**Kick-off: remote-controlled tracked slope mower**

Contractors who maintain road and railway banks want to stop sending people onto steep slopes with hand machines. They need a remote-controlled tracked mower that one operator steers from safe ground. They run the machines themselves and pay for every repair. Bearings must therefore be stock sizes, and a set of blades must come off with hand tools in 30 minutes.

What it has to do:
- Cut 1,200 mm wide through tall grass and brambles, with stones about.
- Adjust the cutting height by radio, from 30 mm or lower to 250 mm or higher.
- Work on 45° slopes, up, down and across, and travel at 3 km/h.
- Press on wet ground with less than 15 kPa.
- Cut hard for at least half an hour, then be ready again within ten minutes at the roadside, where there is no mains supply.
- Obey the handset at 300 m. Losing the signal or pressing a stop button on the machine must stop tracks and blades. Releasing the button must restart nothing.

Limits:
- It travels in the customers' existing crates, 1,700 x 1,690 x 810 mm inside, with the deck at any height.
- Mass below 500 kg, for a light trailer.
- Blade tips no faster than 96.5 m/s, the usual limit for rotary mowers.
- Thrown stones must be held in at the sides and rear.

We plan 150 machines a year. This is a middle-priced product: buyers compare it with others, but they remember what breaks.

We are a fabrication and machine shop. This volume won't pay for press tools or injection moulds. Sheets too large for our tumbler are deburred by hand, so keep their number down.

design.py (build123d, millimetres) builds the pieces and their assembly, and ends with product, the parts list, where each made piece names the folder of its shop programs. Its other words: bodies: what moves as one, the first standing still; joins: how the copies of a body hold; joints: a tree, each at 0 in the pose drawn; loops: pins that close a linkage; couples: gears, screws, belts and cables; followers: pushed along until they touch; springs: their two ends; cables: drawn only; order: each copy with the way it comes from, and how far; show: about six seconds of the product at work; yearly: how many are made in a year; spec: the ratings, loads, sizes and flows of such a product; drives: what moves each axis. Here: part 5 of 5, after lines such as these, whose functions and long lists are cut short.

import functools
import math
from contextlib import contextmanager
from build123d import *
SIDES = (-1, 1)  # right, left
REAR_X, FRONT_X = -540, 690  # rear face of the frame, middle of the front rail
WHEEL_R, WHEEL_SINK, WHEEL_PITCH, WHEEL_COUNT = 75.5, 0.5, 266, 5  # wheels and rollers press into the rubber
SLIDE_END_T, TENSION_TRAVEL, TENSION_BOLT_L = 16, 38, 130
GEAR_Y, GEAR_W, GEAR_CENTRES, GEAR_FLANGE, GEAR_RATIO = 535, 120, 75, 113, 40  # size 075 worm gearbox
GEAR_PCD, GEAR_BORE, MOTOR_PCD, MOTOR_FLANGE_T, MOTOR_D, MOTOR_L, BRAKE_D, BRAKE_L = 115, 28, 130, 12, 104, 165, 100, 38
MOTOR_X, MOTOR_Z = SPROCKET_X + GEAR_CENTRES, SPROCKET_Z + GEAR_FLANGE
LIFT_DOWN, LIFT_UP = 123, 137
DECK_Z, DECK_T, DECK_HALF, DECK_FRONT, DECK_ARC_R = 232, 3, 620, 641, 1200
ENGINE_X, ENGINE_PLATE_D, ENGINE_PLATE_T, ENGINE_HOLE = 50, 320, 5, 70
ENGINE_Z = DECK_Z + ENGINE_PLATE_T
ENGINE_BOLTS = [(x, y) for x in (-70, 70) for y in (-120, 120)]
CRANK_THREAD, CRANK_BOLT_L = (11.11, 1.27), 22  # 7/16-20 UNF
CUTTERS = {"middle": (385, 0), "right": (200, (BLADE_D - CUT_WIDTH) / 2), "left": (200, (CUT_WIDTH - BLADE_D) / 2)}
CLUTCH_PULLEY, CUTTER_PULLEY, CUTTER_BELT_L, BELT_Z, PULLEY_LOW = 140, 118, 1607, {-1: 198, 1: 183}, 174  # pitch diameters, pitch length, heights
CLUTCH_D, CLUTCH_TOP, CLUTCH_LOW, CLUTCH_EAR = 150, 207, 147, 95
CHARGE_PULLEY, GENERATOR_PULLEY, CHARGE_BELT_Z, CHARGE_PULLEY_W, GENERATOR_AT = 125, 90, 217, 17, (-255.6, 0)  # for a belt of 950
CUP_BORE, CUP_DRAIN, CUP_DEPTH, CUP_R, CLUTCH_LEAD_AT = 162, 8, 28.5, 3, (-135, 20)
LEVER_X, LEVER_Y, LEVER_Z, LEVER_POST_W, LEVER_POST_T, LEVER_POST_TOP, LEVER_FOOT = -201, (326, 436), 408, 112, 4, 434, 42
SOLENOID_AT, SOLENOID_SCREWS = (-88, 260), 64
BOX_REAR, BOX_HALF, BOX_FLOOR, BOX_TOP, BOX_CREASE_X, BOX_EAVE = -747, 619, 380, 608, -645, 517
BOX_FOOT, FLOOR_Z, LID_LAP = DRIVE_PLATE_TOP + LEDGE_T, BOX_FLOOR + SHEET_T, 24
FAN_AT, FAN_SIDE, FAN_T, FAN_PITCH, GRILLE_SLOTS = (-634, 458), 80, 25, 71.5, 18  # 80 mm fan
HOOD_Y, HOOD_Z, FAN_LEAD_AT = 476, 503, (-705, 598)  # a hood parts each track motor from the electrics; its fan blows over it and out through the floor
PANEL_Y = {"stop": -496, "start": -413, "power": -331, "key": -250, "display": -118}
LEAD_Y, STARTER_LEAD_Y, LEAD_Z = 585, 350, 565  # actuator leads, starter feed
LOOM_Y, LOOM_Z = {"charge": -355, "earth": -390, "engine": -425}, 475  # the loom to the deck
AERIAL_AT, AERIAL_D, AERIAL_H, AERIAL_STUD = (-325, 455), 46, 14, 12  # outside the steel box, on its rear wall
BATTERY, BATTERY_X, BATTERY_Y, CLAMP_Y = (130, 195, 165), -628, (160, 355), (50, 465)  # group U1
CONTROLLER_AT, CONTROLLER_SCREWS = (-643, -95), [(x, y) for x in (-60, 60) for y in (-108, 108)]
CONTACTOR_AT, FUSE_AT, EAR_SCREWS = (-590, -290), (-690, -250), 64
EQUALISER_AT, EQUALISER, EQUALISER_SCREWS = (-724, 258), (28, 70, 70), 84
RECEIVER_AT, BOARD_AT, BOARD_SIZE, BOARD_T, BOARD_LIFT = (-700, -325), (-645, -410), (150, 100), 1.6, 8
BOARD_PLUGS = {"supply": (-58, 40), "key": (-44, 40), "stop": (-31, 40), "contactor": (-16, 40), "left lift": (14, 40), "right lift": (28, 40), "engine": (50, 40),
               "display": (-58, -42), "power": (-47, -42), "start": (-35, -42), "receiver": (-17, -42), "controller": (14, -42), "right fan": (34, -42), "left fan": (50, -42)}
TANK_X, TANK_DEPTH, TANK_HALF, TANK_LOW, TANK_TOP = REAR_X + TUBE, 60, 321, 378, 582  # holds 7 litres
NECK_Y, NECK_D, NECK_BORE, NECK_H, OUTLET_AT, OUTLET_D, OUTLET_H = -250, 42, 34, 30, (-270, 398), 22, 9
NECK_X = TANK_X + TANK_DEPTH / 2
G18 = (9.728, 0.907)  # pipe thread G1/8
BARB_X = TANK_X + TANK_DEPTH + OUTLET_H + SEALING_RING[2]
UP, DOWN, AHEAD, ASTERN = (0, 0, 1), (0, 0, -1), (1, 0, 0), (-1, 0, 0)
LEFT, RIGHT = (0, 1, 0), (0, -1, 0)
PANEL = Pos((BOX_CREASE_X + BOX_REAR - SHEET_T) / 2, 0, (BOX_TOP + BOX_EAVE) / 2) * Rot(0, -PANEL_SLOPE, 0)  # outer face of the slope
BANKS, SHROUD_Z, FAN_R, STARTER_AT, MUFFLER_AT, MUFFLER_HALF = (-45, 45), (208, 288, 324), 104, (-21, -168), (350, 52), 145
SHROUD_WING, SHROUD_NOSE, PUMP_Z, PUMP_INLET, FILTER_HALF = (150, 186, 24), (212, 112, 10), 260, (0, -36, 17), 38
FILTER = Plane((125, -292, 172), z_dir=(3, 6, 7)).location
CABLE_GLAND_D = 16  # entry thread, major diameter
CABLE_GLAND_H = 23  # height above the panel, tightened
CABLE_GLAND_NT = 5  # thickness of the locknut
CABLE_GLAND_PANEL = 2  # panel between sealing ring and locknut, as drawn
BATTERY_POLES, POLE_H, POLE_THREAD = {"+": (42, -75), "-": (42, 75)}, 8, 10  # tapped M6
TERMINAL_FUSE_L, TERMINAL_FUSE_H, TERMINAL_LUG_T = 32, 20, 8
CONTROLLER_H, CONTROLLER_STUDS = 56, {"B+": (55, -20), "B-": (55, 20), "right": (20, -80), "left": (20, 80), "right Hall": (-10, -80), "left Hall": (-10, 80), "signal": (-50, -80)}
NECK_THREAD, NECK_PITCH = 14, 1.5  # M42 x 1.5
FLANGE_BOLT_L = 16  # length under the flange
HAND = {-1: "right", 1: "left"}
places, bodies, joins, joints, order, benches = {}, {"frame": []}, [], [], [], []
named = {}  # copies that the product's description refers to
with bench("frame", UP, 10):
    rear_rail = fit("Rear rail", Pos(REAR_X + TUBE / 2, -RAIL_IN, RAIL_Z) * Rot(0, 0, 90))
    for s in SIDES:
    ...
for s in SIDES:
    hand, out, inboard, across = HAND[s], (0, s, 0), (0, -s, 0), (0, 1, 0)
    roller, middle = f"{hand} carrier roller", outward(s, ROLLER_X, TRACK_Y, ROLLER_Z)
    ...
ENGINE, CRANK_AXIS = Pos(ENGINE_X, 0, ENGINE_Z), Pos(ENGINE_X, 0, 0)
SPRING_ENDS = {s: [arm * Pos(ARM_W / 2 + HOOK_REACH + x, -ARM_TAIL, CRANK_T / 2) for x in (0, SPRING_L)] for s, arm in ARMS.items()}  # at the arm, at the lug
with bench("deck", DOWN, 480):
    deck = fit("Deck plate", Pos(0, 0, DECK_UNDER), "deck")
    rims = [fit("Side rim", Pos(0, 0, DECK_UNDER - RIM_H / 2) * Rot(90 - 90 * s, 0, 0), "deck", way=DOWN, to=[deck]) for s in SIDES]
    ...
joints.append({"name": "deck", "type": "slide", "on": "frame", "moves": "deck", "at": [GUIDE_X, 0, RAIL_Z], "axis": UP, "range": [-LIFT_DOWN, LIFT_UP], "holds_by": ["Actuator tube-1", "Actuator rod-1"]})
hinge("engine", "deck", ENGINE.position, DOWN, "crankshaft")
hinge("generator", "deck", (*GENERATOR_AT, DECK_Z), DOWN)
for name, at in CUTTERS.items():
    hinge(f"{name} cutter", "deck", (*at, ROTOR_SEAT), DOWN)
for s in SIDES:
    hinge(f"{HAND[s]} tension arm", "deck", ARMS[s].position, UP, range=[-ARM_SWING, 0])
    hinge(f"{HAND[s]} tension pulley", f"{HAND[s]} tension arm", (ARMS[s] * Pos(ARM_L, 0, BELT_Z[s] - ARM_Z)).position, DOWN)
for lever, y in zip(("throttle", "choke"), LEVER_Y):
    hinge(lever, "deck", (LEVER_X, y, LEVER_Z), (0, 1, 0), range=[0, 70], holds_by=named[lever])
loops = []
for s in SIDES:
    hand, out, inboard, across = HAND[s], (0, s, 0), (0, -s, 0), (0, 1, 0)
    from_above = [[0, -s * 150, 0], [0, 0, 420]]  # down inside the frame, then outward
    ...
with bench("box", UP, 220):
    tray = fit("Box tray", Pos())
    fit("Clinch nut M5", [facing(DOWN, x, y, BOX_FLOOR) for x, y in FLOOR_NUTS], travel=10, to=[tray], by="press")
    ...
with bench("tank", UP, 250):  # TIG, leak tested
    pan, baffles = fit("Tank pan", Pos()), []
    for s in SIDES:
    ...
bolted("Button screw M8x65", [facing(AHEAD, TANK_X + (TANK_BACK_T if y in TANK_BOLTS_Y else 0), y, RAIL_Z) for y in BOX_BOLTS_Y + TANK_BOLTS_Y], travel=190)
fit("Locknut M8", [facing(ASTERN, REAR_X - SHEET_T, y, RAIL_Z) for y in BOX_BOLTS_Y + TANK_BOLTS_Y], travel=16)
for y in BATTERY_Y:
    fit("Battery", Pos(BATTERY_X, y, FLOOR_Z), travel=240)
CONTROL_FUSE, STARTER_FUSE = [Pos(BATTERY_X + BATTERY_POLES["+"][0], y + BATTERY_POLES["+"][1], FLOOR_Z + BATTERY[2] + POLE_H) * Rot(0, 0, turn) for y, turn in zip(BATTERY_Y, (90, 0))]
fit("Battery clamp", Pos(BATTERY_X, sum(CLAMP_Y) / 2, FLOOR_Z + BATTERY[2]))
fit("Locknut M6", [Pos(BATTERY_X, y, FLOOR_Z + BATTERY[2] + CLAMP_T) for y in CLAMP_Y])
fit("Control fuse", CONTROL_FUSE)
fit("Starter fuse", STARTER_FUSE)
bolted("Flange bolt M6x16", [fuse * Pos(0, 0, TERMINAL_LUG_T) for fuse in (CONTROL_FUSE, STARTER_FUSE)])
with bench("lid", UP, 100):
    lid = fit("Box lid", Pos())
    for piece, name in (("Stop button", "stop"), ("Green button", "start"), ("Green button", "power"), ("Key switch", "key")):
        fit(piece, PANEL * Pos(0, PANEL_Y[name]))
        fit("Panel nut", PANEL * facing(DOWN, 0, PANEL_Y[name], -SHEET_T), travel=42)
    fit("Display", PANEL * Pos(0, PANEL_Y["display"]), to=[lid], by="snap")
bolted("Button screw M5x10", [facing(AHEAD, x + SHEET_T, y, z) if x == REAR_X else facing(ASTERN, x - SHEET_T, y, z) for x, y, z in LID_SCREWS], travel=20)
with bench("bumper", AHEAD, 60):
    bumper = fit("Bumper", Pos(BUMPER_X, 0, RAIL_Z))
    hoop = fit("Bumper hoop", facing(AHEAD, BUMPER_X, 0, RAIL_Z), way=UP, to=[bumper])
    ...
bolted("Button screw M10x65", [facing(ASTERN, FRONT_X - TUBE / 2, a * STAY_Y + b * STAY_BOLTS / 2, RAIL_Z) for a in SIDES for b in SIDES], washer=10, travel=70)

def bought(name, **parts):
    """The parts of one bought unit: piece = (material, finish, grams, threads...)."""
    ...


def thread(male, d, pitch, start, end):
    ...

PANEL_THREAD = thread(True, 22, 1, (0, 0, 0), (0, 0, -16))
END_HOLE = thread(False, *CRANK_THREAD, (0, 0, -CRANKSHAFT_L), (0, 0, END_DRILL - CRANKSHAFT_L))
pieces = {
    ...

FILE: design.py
    **bought("four-stroke petrol engine, two cylinders in V, 764 cc, 20 kW, vertical shaft 25.4 x 80, with starter motor, fuel pump and filter",
             Engine_block=("aluminium", "cast aluminium", 21000, *[thread(False, 10, 1.5, (x, y, 0), (x, y, 24)) for x, y in ENGINE_BOLTS]), Crankshaft=("steel", "blackened steel", 13000, END_HOLE),
             Engine_shroud=("PA6-GF30", "#262628 plastic", 1300), Air_cleaner=("PP", "#262628 plastic", 900), Fan_ring=("PP", "#d8261c plastic", 100), Fan_screen=("PP", "black plastic", 100), Starter=("steel", "black paint", 1950),
             Starter_nose=("aluminium", "cast aluminium", 350), Plug_cap=("rubber", "black rubber", 20), Engine_screw=("steel", "zinc steel", 3),
             Rocker_cover=("aluminium", "aluminium", 250), Cylinder_baffle=("steel", "dark grey paint", 170), Muffler=("steel", "black paint", 2600), Muffler_guard=("steel", "black paint", 700), Fuel_pump=("zinc", "zinc steel", 100),
             Pump_hose=("rubber NBR", "black rubber", 12), Fuel_filter=("PA6", "#e8dcd4 plastic", 25)),
    **bought("alternator 28 V 100 A, self-exciting, with regulator and SPA pulley 90", Generator=("aluminium and steel", "cast aluminium", 3700), Generator_rotor=("steel", "zinc steel", 2300)),
    **bought("electromagnetic mower clutch and brake 24 V 60 W, 140 N m, bore 25.4, two SPA grooves 140", Clutch_rotor=("steel", "zinc steel", 850), Clutch_pulley=("steel", "zinc steel", 2200), Clutch_field=("steel", "zinc steel", 1500)),
    **bought("flat idler pulley 125 with flanges, sealed ball bearing, for M10", Tension_pulley=("steel", "zinc steel", 380), Tension_sleeve=("bearing steel", "steel", 20)),
    **bought("starter solenoid, contacts 200 A, coil 24 V 1.5 A", Starter_solenoid=("steel", "zinc steel", 400)),
    **bought("engine control lever with friction quadrant", Lever_base=("steel", "black paint", 110), Lever=("steel", "black plastic", 50)),
    **bought(f"wedge V-belt SPA {CUTTER_BELT_L}, aramid cord, for a back-side idler", Right_cutter_belt=("rubber", "black rubber", 180), Left_cutter_belt=("rubber", "black rubber", 180)),
    **bought("cogged wedge V-belt XPA 950", Charge_belt=("rubber", "black rubber", 100)),
    **bought("clutch bolt 7/16-20 UNF x 7/8, grade 8, with captive washer", Crank_bolt=("steel", "zinc steel", 58, thread(True, *CRANK_THREAD, (0, 0, -2), (0, 0, -CRANK_BOLT_L)))),
    **bought("carriage bolt M8 x 40, DIN 603, class 8.8, zinc plated", Carriage_bolt=("steel, class 8.8", "zinc steel", 19.6, thread(True, 8, 1.25, (0, 0, -18), (0, 0, -40)))),
    **bought("blind rivet nut M6, flat head, sheet 0.5-3, steel", Rivet_nut=("steel", "zinc steel", 4.3, thread(False, 6, 1, (0, 0, -7.5), (0, 0, -14)))),
    **bought("steel spacer 10.5 x 18 x 15, zinc plated", Tension_spacer=("steel", "zinc steel", 20)),
    **bought("rubber grommet for a 6 mm hole, 6 x 4, 1.5 mm panel", Fan_grommet=("rubber", "black rubber", 0.3)),
    **bought("hex flange bolt M6 x 16, class 8.8, zinc plated, DIN 6921", Flange_bolt_M6x16=("steel, class 8.8", "zinc steel", 8.2, thread(True, 6, 1, (0, 0, -2), (0, 0, -FLANGE_BOLT_L)))),
    **bought("shaft circlip DIN 471 20 x 1.2, groove 19 x 1.3", Circlip=("spring steel", "blackened spring steel", 1.3)),
    **bought("parallel key DIN6885 A 8 x 7 x 70, steel C45", Key_8x7x70=("steel C45", "bright steel", 30)),
    **bought("square key 6.35 x 6.35 x 63.5, round ends", Crank_key=("steel C45", "bright steel", 20)),
    **bought("rod wiper 25 x 32 x 5, NBR in a steel case", Guide_wiper=("rubber NBR", "black rubber", 4)),
    **bought("plain bronze bush 25 x 32 x 20, bored to 25.4 and flared on our lathe", Guide_bush=("phosphor bronze", "bronze", 50)),
    **bought("high-tensile clevis pin 16 x 85, sizes of ISO2341 B, 4 mm cross hole, 42CrMo4 quenched and tempered, zinc-plated", Crank_pin=("alloy steel 42CrMo4", "zinc steel", 150)),
    **bought("R-clip 3.2 mm, for 12 to 16 mm pin, DIN11024, zinc-plated", **{"R-clip": ("spring steel", "zinc steel", 9)}),
    **bought("sealed lead-acid battery 12 V 35 Ah, group U1", Battery=("ABS and lead", "black plastic", 10500, *[thread(False, 6, 1, (*at, BATTERY[2] + POLE_H), (*at, BATTERY[2] + POLE_H - POLE_THREAD)) for at in BATTERY_POLES.values()])),
    **bought("battery terminal fuse 150 A 58 V in its insulated holder", Starter_fuse=("PA6-GF30", "black plastic", 60)),
    **bought("battery terminal fuse 15 A 58 V in its insulated holder", Control_fuse=("PA6-GF30", "black plastic", 55)),
    **bought("battery equaliser for two 12 V batteries in series, 5 A, with three fused leads", Equaliser=("ABS", "black plastic", 180)),
    **bought("dual brushless motor controller 24 V, 2 x 100 A rated, 2 x 220 A peak, with brake outputs and fan", Motor_controller=("aluminium", "aluminium", 2000)),
    **bought("DC contactor 250 A, coil 24 V 6 W", Contactor=("PA6-GF30", "black plastic", 400)),
    **bought("bolt-down fuse 250 A 32 V in its holder", Main_fuse=("PA6-GF30", "black plastic", 90)),
    **bought("radio receiver 2.4 GHz, 6 channels, 5 V, range 300 m, with fail-safe and aerial socket", Receiver=("ABS", "black plastic", 15)),
    **bought("axial fan 80 x 80 x 25, 24 V, 64 m3/h", Fan=("pbt, glass-filled", "black plastic", 44), Fan_rotor=("pbt, glass-filled", "black plastic", 30)),
    **bought("stop switch 22 mm, latching, flush, red, 1 NC, 5 A, IP65", Stop_button=("stainless steel 304", "#c81e28 plastic", 34, PANEL_THREAD)),
    **bought("panel push button 22 mm, flush, green, 1 NO, 5 A, IP65", Green_button=("stainless steel 304", "#1f9d62 plastic", 34, PANEL_THREAD)),
    **bought("panel key switch 22 mm, low bezel, 1 NO, 10 A, IP65", Key_switch=("zinc", "nickel", 45, PANEL_THREAD)),
    **bought("panel nut M22 x 1", Panel_nut=("brass", "nickel", 5, thread(False, 22, 1, (0, 0, 0), (0, 0, 3)))),
    **bought("battery and hour meter 24 V, snap-in 76 x 36", Display=("ABS", "#3c4a3c plastic", 45)),
    **bought("cable gland M16 x 1.5, cable 4.5 to 10 mm, nylon, IP68", Cable_gland_body=("PA6", "black plastic", 3.3, thread(True, CABLE_GLAND_D, 1.5, (0, 0, 1), (0, 0, -7))), Cable_gland_seal=("rubber", "black rubber", 1),
             Cable_gland_dome_nut=("PA6", "black plastic", 2.1), Cable_gland_locknut=("PA6", "black plastic", 1.3, thread(False, CABLE_GLAND_D, 1.5, (0, 0, -CABLE_GLAND_PANEL), (0, 0, -CABLE_GLAND_PANEL - CABLE_GLAND_NT)))),
    **bought("puck aerial 2.4 GHz, 46 x 14, stud M12 x 1, with seal and nut, IP67", Aerial=("ABS", "black plastic", 40, thread(True, AERIAL_STUD, 1, (0, 0, 0), (0, 0, -12))), Aerial_nut=("brass", "nickel", 5, thread(False, AERIAL_STUD, 1, (0, 0, 0), (0, 0, 4)))),
    **bought("lockable fuel cap M42 x 1.5, with roll-over vent valve, NBR seal and key", Fuel_cap=("PA6", "black plastic", 130, thread(False, NECK_D, NECK_PITCH, (0, 0, 0), (0, 0, -12)))),
    **bought("ball check valve for fuel, bore 7, no spring, weld-in", Check_valve=("steel", "steel", 17), Valve_ball=("stainless steel 304", "steel", 4)),
    **bought("flat sealing ring DIN 7603 10 x 14 x 1, copper", Sealing_ring=("copper, annealed", "copper", 0.6)),
    **bought("hose barb fitting G1/8, hose 8 mm, straight, brass", Hose_barb=("brass", "brass", 13, thread(True, *G18, (0, 0, -G18[1]), (0, 0, -7)))),
}
for piece in ("Track", "Right cutter belt", "Left cutter belt", "Charge belt", "Fan grommet", "Circlip", "R-clip"):
    pieces[piece]["flexible"] = True
pieces["Slide end"]["threads"] = [thread(False, 16, 2, (0, 0, 0), (0, 0, SLIDE_END_T))]
pieces["Filler neck"]["threads"] = [thread(True, NECK_D, NECK_PITCH, (0, 0, NECK_H - NECK_THREAD), (0, 0, NECK_H))]

couples = [{"follows": "generator", "drive": "engine", "between": ["Generator rotor-1", "Engine pulley-1"], "belt": "Charge belt-1"},
           *[{"follows": f"{name} cutter", "drive": "engine", "between": [named[f"{name} cutter"], "Clutch pulley-1"], "belt": named["belt", 1 if y > 0 else -1]} for name, (x, y) in CUTTERS.items()]]
followers, springs = [], []
drives = [{"joint": "engine", "by": ["Engine block-1", "Crankshaft-1"], "rated": 53, "peak": 55, "speed": 21600}]
for s in SIDES:
    hand = HAND[s]
    arm, pulley = f"{hand} tension arm", f"{hand} tension pulley"
    couples.append({"follows": pulley, "drive": "engine", "between": [named[pulley], "Clutch pulley-1"], "belt": named["belt", s], "crossed": True})
    springs.append({"copy": named["spring", s], "from": [arm, list(SPRING_ENDS[s][0].position)], "to": ["deck", list(SPRING_ENDS[s][1].position)]})
    followers.append({"joint": f"{hand} fork", "between": [named[f"{hand} fork"], named[f"{hand} tension bolt"]], "toward": -1})  # the track pushes the fork back onto its bolt
    couples.append({"follows": f"{hand} motor", "drive": f"{hand} track", "ratio": GEAR_RATIO, "between": named["gears", s][2:0:-1], "unit": True})
    for wheel in (*[f"{hand} road wheel {k + 1}" for k in range(WHEEL_COUNT)], f"{hand} carrier roller", f"{hand} idler"):
        couples.append({"follows": wheel, "drive": f"{hand} track", "between": [named[wheel], named[f"{hand} sprocket"]], "belt": named["track", s]})
    drives.append({"joint": f"{hand} track", "by": named[f"{hand} motor"][:2], "rated": 183, "peak": 250, "speed": 420, "brake": True})  # 6.37 N m x 40 x 0.72; a 45 degree climb takes 173 before rolling resistance; the controller limits the peak for gearbox and keys
    drives.append({"joint": f"{hand} lift", "by": named[f"{hand} actuator"][-2:], "rated": 6000, "peak": 6000, "speed": 5, "brake": True})


def cable(d, leaves, points, arrives, finish="black rubber"):
    """Points are (x, y, z), then the body if it isn't the frame, then the direction where a wall or clip sets it."""
    spots, through = [Vector(*p[:3]) for p in points], []
    for k, point in enumerate(points):
        way = point[4] if len(point) > 4 else leaves if k == 0 else arrives if k == len(points) - 1 else (spots[k + 1] - spots[k]).normalized() + (spots[k] - spots[k - 1]).normalized()
        through.append([point[3] if len(point) > 3 else "frame", [round(v, 1) for v in point[:3]], [round(v, 3) for v in Vector(way).normalized()]])
    return {"d": d, "finish": finish, "through": through}


def plug(name):
    return BOARD_AT[0] + BOARD_PLUGS[name][0], BOARD_AT[1] + BOARD_PLUGS[name][1], BOX_FLOOR + BOARD_LIFT + BOARD_T + 1


def pole(battery, sign):
    return BATTERY_X + BATTERY_POLES[sign][0], BATTERY_Y[battery] + BATTERY_POLES[sign][1], FLOOR_Z + BATTERY[2] + 11


def stud(name):
    return CONTROLLER_AT[0] + CONTROLLER_STUDS[name][0], CONTROLLER_AT[1] + CONTROLLER_STUDS[name][1], FLOOR_Z + CONTROLLER_H + 8


def on(place, *local, body="frame"):
    return (*(place * Pos(*local)).position, body)


def wall(y, z):
    """Straight through a gland in the box's front wall."""
    return [(REAR_X + x, y, z, "frame", AHEAD) for x in (-9, CABLE_GLAND_H + 1)]


def fan_lead(side):
    """From a fan, up through the grommet in its hood."""
    x, y = FAN_LEAD_AT
    return [(FAN_AT[0] - FAN_SIDE / 2, side * y, FAN_AT[1] + 14), *[(x, side * y, HOOD_Z + z, "frame", UP) for z in (-4, 6)]]


def loom(name):
    """Out through its gland, and over the rear rail."""
    return [*wall(LOOM_Y[name], LOOM_Z), (TANK_X + 10, LOOM_Y[name], LOOM_Z, "frame", AHEAD)]


RED, INTO_BOX = "#b4231c rubber", Plane(PANEL).z_dir * -1
FUSE_IN, FUSE_OUT = [(FUSE_AT[0] + s * 16, FUSE_AT[1], FLOOR_Z + 34) for s in SIDES]
CONTACTOR_OUT, CONTACTOR_IN = [(CONTACTOR_AT[0], CONTACTOR_AT[1] - s * 12, FLOOR_Z + 76) for s in SIDES]
SOLENOID_OUT, SOLENOID_IN = [(SOLENOID_AT[0], SOLENOID_AT[1] + s * 12, DECK_Z + 106, "deck") for s in SIDES]
GLAND_Z = MOTOR_Z + MOTOR_FLANGE_T + MOTOR_L + BRAKE_L + 8

# Supply rails
#   24 V traction: two 12 V 35 Ah batteries in series, charged by the 28 V 100 A alternator and kept level by the equaliser; 250 A fuse, contactor, motor controller; 35 mm2.
#   24 V control: from the 15 A fuse on the battery's pole to the board, 2.5 mm2, for the lift relays; the rest through the board's 7.5 A fuse and the key switch. 5 V 0.5 A: the board's converter, for its processor and the receiver.
#   12 V starting: from the lower battery through its 150 A terminal fuse and the solenoid to the starter, 120 A for seconds, 16 mm2; it returns by the engine's earth lead.
# Drivers and leads
#   Track motors, 95 A rated, limited to 130 A: the controller's two channels, 3 x 16 mm2. Hall sensors and 24 V brakes: the controller, 7 x 0.5 mm2.
#   Actuators, 4 A each: relays K2 and K3 reverse them, 2 x 1 mm2. Fans, 0.2 A each, and the meter: the board's 24 V, 2 x 0.5 mm2.
#   Contactor: relay K1. Solenoid's 24 V coil: relay K4. Ignition: earthed by K5 at rest. Blade clutch, 2.5 A: relay K6, never together with K4, 2 x 1 mm2.
#   Receiver: five pulse inputs, and a coaxial lead to the aerial. Controller: one serial line.
#   The stop button feeds all relay coils through K7, which the power button sets and its own contact holds. Pressed, it drops the contactor, applies the track and blade brakes, halts the actuators and the starter and kills the engine.
#   Released, it restarts nothing: K7 stays open until the power button is pressed, and the processor, which senses that rail, has cleared its outputs. The loss of the radio signal clears them too.
# The lugs and plugs on the leads' ends are left out
cables = [
    cable(10, LEFT, [pole(0, "-"), on(STARTER_FUSE, 0, -10, 3)], LEFT, RED),
    cable(10, RIGHT, [on(CONTROL_FUSE, -10, 0, 3), (-600, -40, 552), (-672, -200, 500), FUSE_IN], DOWN, RED),
    cable(10, UP, [FUSE_OUT, (-642, -274, 508, "frame", (3, -2, 0.5)), CONTACTOR_IN], DOWN, RED),
    cable(10, UP, [CONTACTOR_OUT, (-580, -196, 526), stud("B+")], DOWN, RED),
    cable(10, (1, -2, 0.6), [pole(1, "-"), (-564, 330, 580), (-564, 60, 578), (-582, -50, 530), stud("B-")], DOWN),
    cable(14, UP, [stud("right"), (-618, -280, 566), (-598, -484, 592, "frame", (0.2, -1, 0)), (MOTOR_X + 24, -GEAR_Y, GLAND_Z)], DOWN),
    # The left side's leads lie behind the batteries, so that these lift straight out
    cable(14, (-0.4, 0, 1), [stud("left"), (-714, 80, 508, "frame", LEFT), (-714, 420, 516, "frame", (0, 1, 0.1)), (-692, 492, 542, "frame", (0.5, 0.55, 0.5)), (-630, 524, 586, "frame", (1, 0.3, 0)), (MOTOR_X + 24, GEAR_Y, GLAND_Z)], DOWN),
    cable(6, UP, [stud("right Hall"), (-642, -270, 560), (-624, -496, 576, "frame", RIGHT), (MOTOR_X, -GEAR_Y, GLAND_Z)], DOWN),
    cable(6, UP, [stud("left Hall"), (-716, 50, 484, "frame", LEFT), (-720, 380, 490, "frame", LEFT), (-724, 470, 516, "frame", (0, 1, 0.2)), (-690, 556, 540), (-644, 552, 570, "frame", (1, -0.3, 0.1)), (MOTOR_X, GEAR_Y, GLAND_Z)], DOWN),
    cable(4, UP, [stud("signal"), (-706, -240, 490), (-660, -420, 470), plug("controller")], DOWN),
    cable(4, RIGHT, [(RECEIVER_AT[0] + 12, RECEIVER_AT[1] - 13, FLOOR_Z + 11), (-684, -375, 418), (-672, -425, 436), plug("receiver")], DOWN),
    cable(3, UP, [(RECEIVER_AT[0] + 12, RECEIVER_AT[1], FLOOR_Z + 22), (BOX_REAR + 12, *AERIAL_AT)], ASTERN),
    cable(4, ASTERN, [on(CONTROL_FUSE, 0, TERMINAL_FUSE_L, 12), (-660, 30, 560), (-696, -200, 520), (-702, -330, 470), plug("supply")], DOWN, RED),
    *[cable(3, UP, [(EQUALISER_AT[0] + 10, EQUALISER_AT[1] + y, FLOOR_Z + EQUALISER[2]), (-698, end[1] + 24, 546, "frame", (0.2, 0, 1)), (-660, end[1] + 24, 560, "frame", AHEAD), end], (1, -1, 0), finish)
      for y, end, finish in ((-24, pole(0, "+"), RED), (0, pole(0, "-"), RED), (24, pole(1, "-"), "black rubber"))],
    cable(4, UP, [stud("B-"), (-660, -225, 484), (-700, -335, 460), plug("supply")], DOWN),
    cable(4, RIGHT, [(CONTACTOR_AT[0], CONTACTOR_AT[1] - 24, FLOOR_Z + 46), (-630, -350, 440), plug("contactor")], DOWN),
    cable(4, INTO_BOX, [on(PANEL, 0, PANEL_Y["stop"], -36), (-660, -464, 518, "frame", (0, 1, -0.3)), plug("stop")], DOWN),
    *[cable(4, INTO_BOX, [on(PANEL, 0, PANEL_Y[name], -depth), plug(name)], DOWN) for name, depth in (("start", 36), ("power", 36), ("key", 40))],
    cable(4, INTO_BOX, [on(PANEL, 0, PANEL_Y["display"], -20), (-690, -220, 506), (-712, -400, 470), plug("display")], DOWN),
    cable(3, ASTERN, [*fan_lead(-1), (-690, -560, 530), (-640, -470, 524), plug("right fan")], DOWN),
    cable(3, ASTERN, [*fan_lead(1), (-720, 566, 524), (-735, 470, 512, "frame", RIGHT), (-735, -380, 496, "frame", RIGHT), (-660, -450, 490), plug("left fan")], DOWN),
    cable(5, UP, [plug("right lift"), (-572, -430, 540), (-568, -556, 562, "frame", RIGHT), *wall(-LEAD_Y, LEAD_Z), (-465, -594, 544), (-400, -592, 528), on(named["actuator place", -1], 108, 0, -34, body="right actuator")], (0.4, 0, 1)),
    cable(5, UP, [plug("left lift"), (-560, -250, 597, "frame", LEFT), (-556, 430, 597, "frame", LEFT), (-578, 555, 575, "frame", (0, 1, -0.3)), *wall(LEAD_Y, LEAD_Z), (-465, 592, 546), (-400, 592, 534), on(named["actuator place", 1], 108, 0, 26, body="left actuator")], (0.4, 0, 1)),
    # To the deck, with slack for its lift: charging lead, earth lead, solenoid, ignition and clutch leads, starter feed
    cable(10, UP, [FUSE_OUT, (-640, -318, 476), *loom("charge"), (-385, -190, 262, "deck", (-0.3, 1, 0)), (-364, -50, 350, "deck"), (GENERATOR_AT[0] - 35, GENERATOR_AT[1], DECK_Z + 133, "deck")], AHEAD, RED),
    cable(10, UP, [stud("B-"), (-604, -170, 545), (-612, -350, 510), *loom("earth"), (-250, -260, 242, "deck", (0.4, 1, 0)), (-140, -190, 250, "deck"), (ENGINE_X - 125, -100, ENGINE_Z + 22, "deck")], (1, 1, 0)),
    cable(7, UP, [plug("engine"), *loom("engine"), (-230, -240, 240, "deck", (0.6, 1, 0)), (-150, -150, 270, "deck"), (-140, 130, 270, "deck"), (SOLENOID_AT[0], SOLENOID_AT[1] - 22, DECK_Z + 40, "deck")], LEFT),
    cable(4, (1, -1, 0), [(SOLENOID_AT[0] + 16, SOLENOID_AT[1] - 16, DECK_Z + 70, "deck"), (ENGINE_X - 75, 124, ENGINE_Z + 98, "deck")], RIGHT),
    cable(7, (-1, -1, 0), [(SOLENOID_AT[0] - 16, SOLENOID_AT[1] - 16, DECK_Z + 40, "deck"), (-124, 100, 290, "deck"), *[(*CLUTCH_LEAD_AT, DECK_Z + z, "deck", DOWN) for z in (CABLE_GLAND_H + 1, -8)], (-92, CLUTCH_LEAD_AT[1], 204, "deck", AHEAD), (ENGINE_X - CLUTCH_EAR, CLUTCH_LEAD_AT[1], PULLEY_LOW + 8, "deck")], DOWN),
    cable(10, AHEAD, [(GENERATOR_AT[0] + 59, GENERATOR_AT[1], DECK_Z + 58, "deck"), (ENGINE_X - 130, -52, ENGINE_Z + 48, "deck")], AHEAD),  # earths the alternator's case to the engine, past the powder coat
    cable(7.5, LEFT, [on(STARTER_FUSE, 0, TERMINAL_FUSE_L, LEAD_Z - STARTER_FUSE.position.Z), *wall(STARTER_LEAD_Y, LEAD_Z), (-470, STARTER_LEAD_Y + 10, 550, "frame"), (-340, 240, 244, "deck", (1, -0.3, 0)), (-190, 262, 340, "deck"), (-126, 262, 380, "deck", AHEAD), SOLENOID_IN], DOWN, RED),
    cable(7.5, UP, [SOLENOID_OUT, (-104, 196, 380, "deck"), (-130, 60, 330, "deck"), (-112, -130, 330, "deck"), on(ENGINE * Pos(*STARTER_AT), -46, 0, 100, body="deck")], AHEAD, RED),
    # Throttle and choke cables, and the fuel hose from the tank to the filter; its two spring clips are left out
    *[cable(6, AHEAD, [(LEVER_X + 40, y - 7, LEVER_Z - 19, "deck"), (0, y - 20, 380, "deck"), (250, 300 + k * 20, 400, "deck"), (ENGINE_X + 275, 105 - k * 20, ENGINE_Z + SHROUD_Z[0], "deck")], (-0.2, -0.6, 1)) for k, y in enumerate(LEVER_Y)],
    cable(13, AHEAD, [(BARB_X + 27, *OUTLET_AT), (-114, -408, 241, "deck", AHEAD), (60, -385, 270, "deck"), on(ENGINE * FILTER, 0, 0, -FILTER_HALF, body="deck")], Plane(FILTER).z_dir),
]

product = {
    "name": "Remote-controlled tracked slope mower, 1200 mm cut",
    "yearly": 150,
    "pieces": pieces,
    "bodies": bodies,
    "joins": joins,
    "joints": joints,
    "loops": loops,
    "couples": couples,
    "followers": followers,
    "springs": springs,
    "drives": drives,
    "cables": cables,
    "order": order,
    "show": [{"move": {"deck": LIFT_UP}, "seconds": 1.2}, {"move": {"deck": -80, "engine": 900}, "seconds": 1.6}, {"move": {"engine": 2700, "right track": 360, "left track": 360}, "seconds": 2, "steady": True},
             {"move": {"engine": 3600, "right track": 540, "left track": 180}, "seconds": 1.2, "steady": True}],
    "spec": {"grams": 407000, "size": [1640, 1650, 670], "volts": 24,
             "flows": [{"of": "petrol", "in": [NECK_X, NECK_Y, TANK_TOP + NECK_H / 2], "out": [BARB_X + 20, *OUTLET_AT], "bore": 5}]},
}
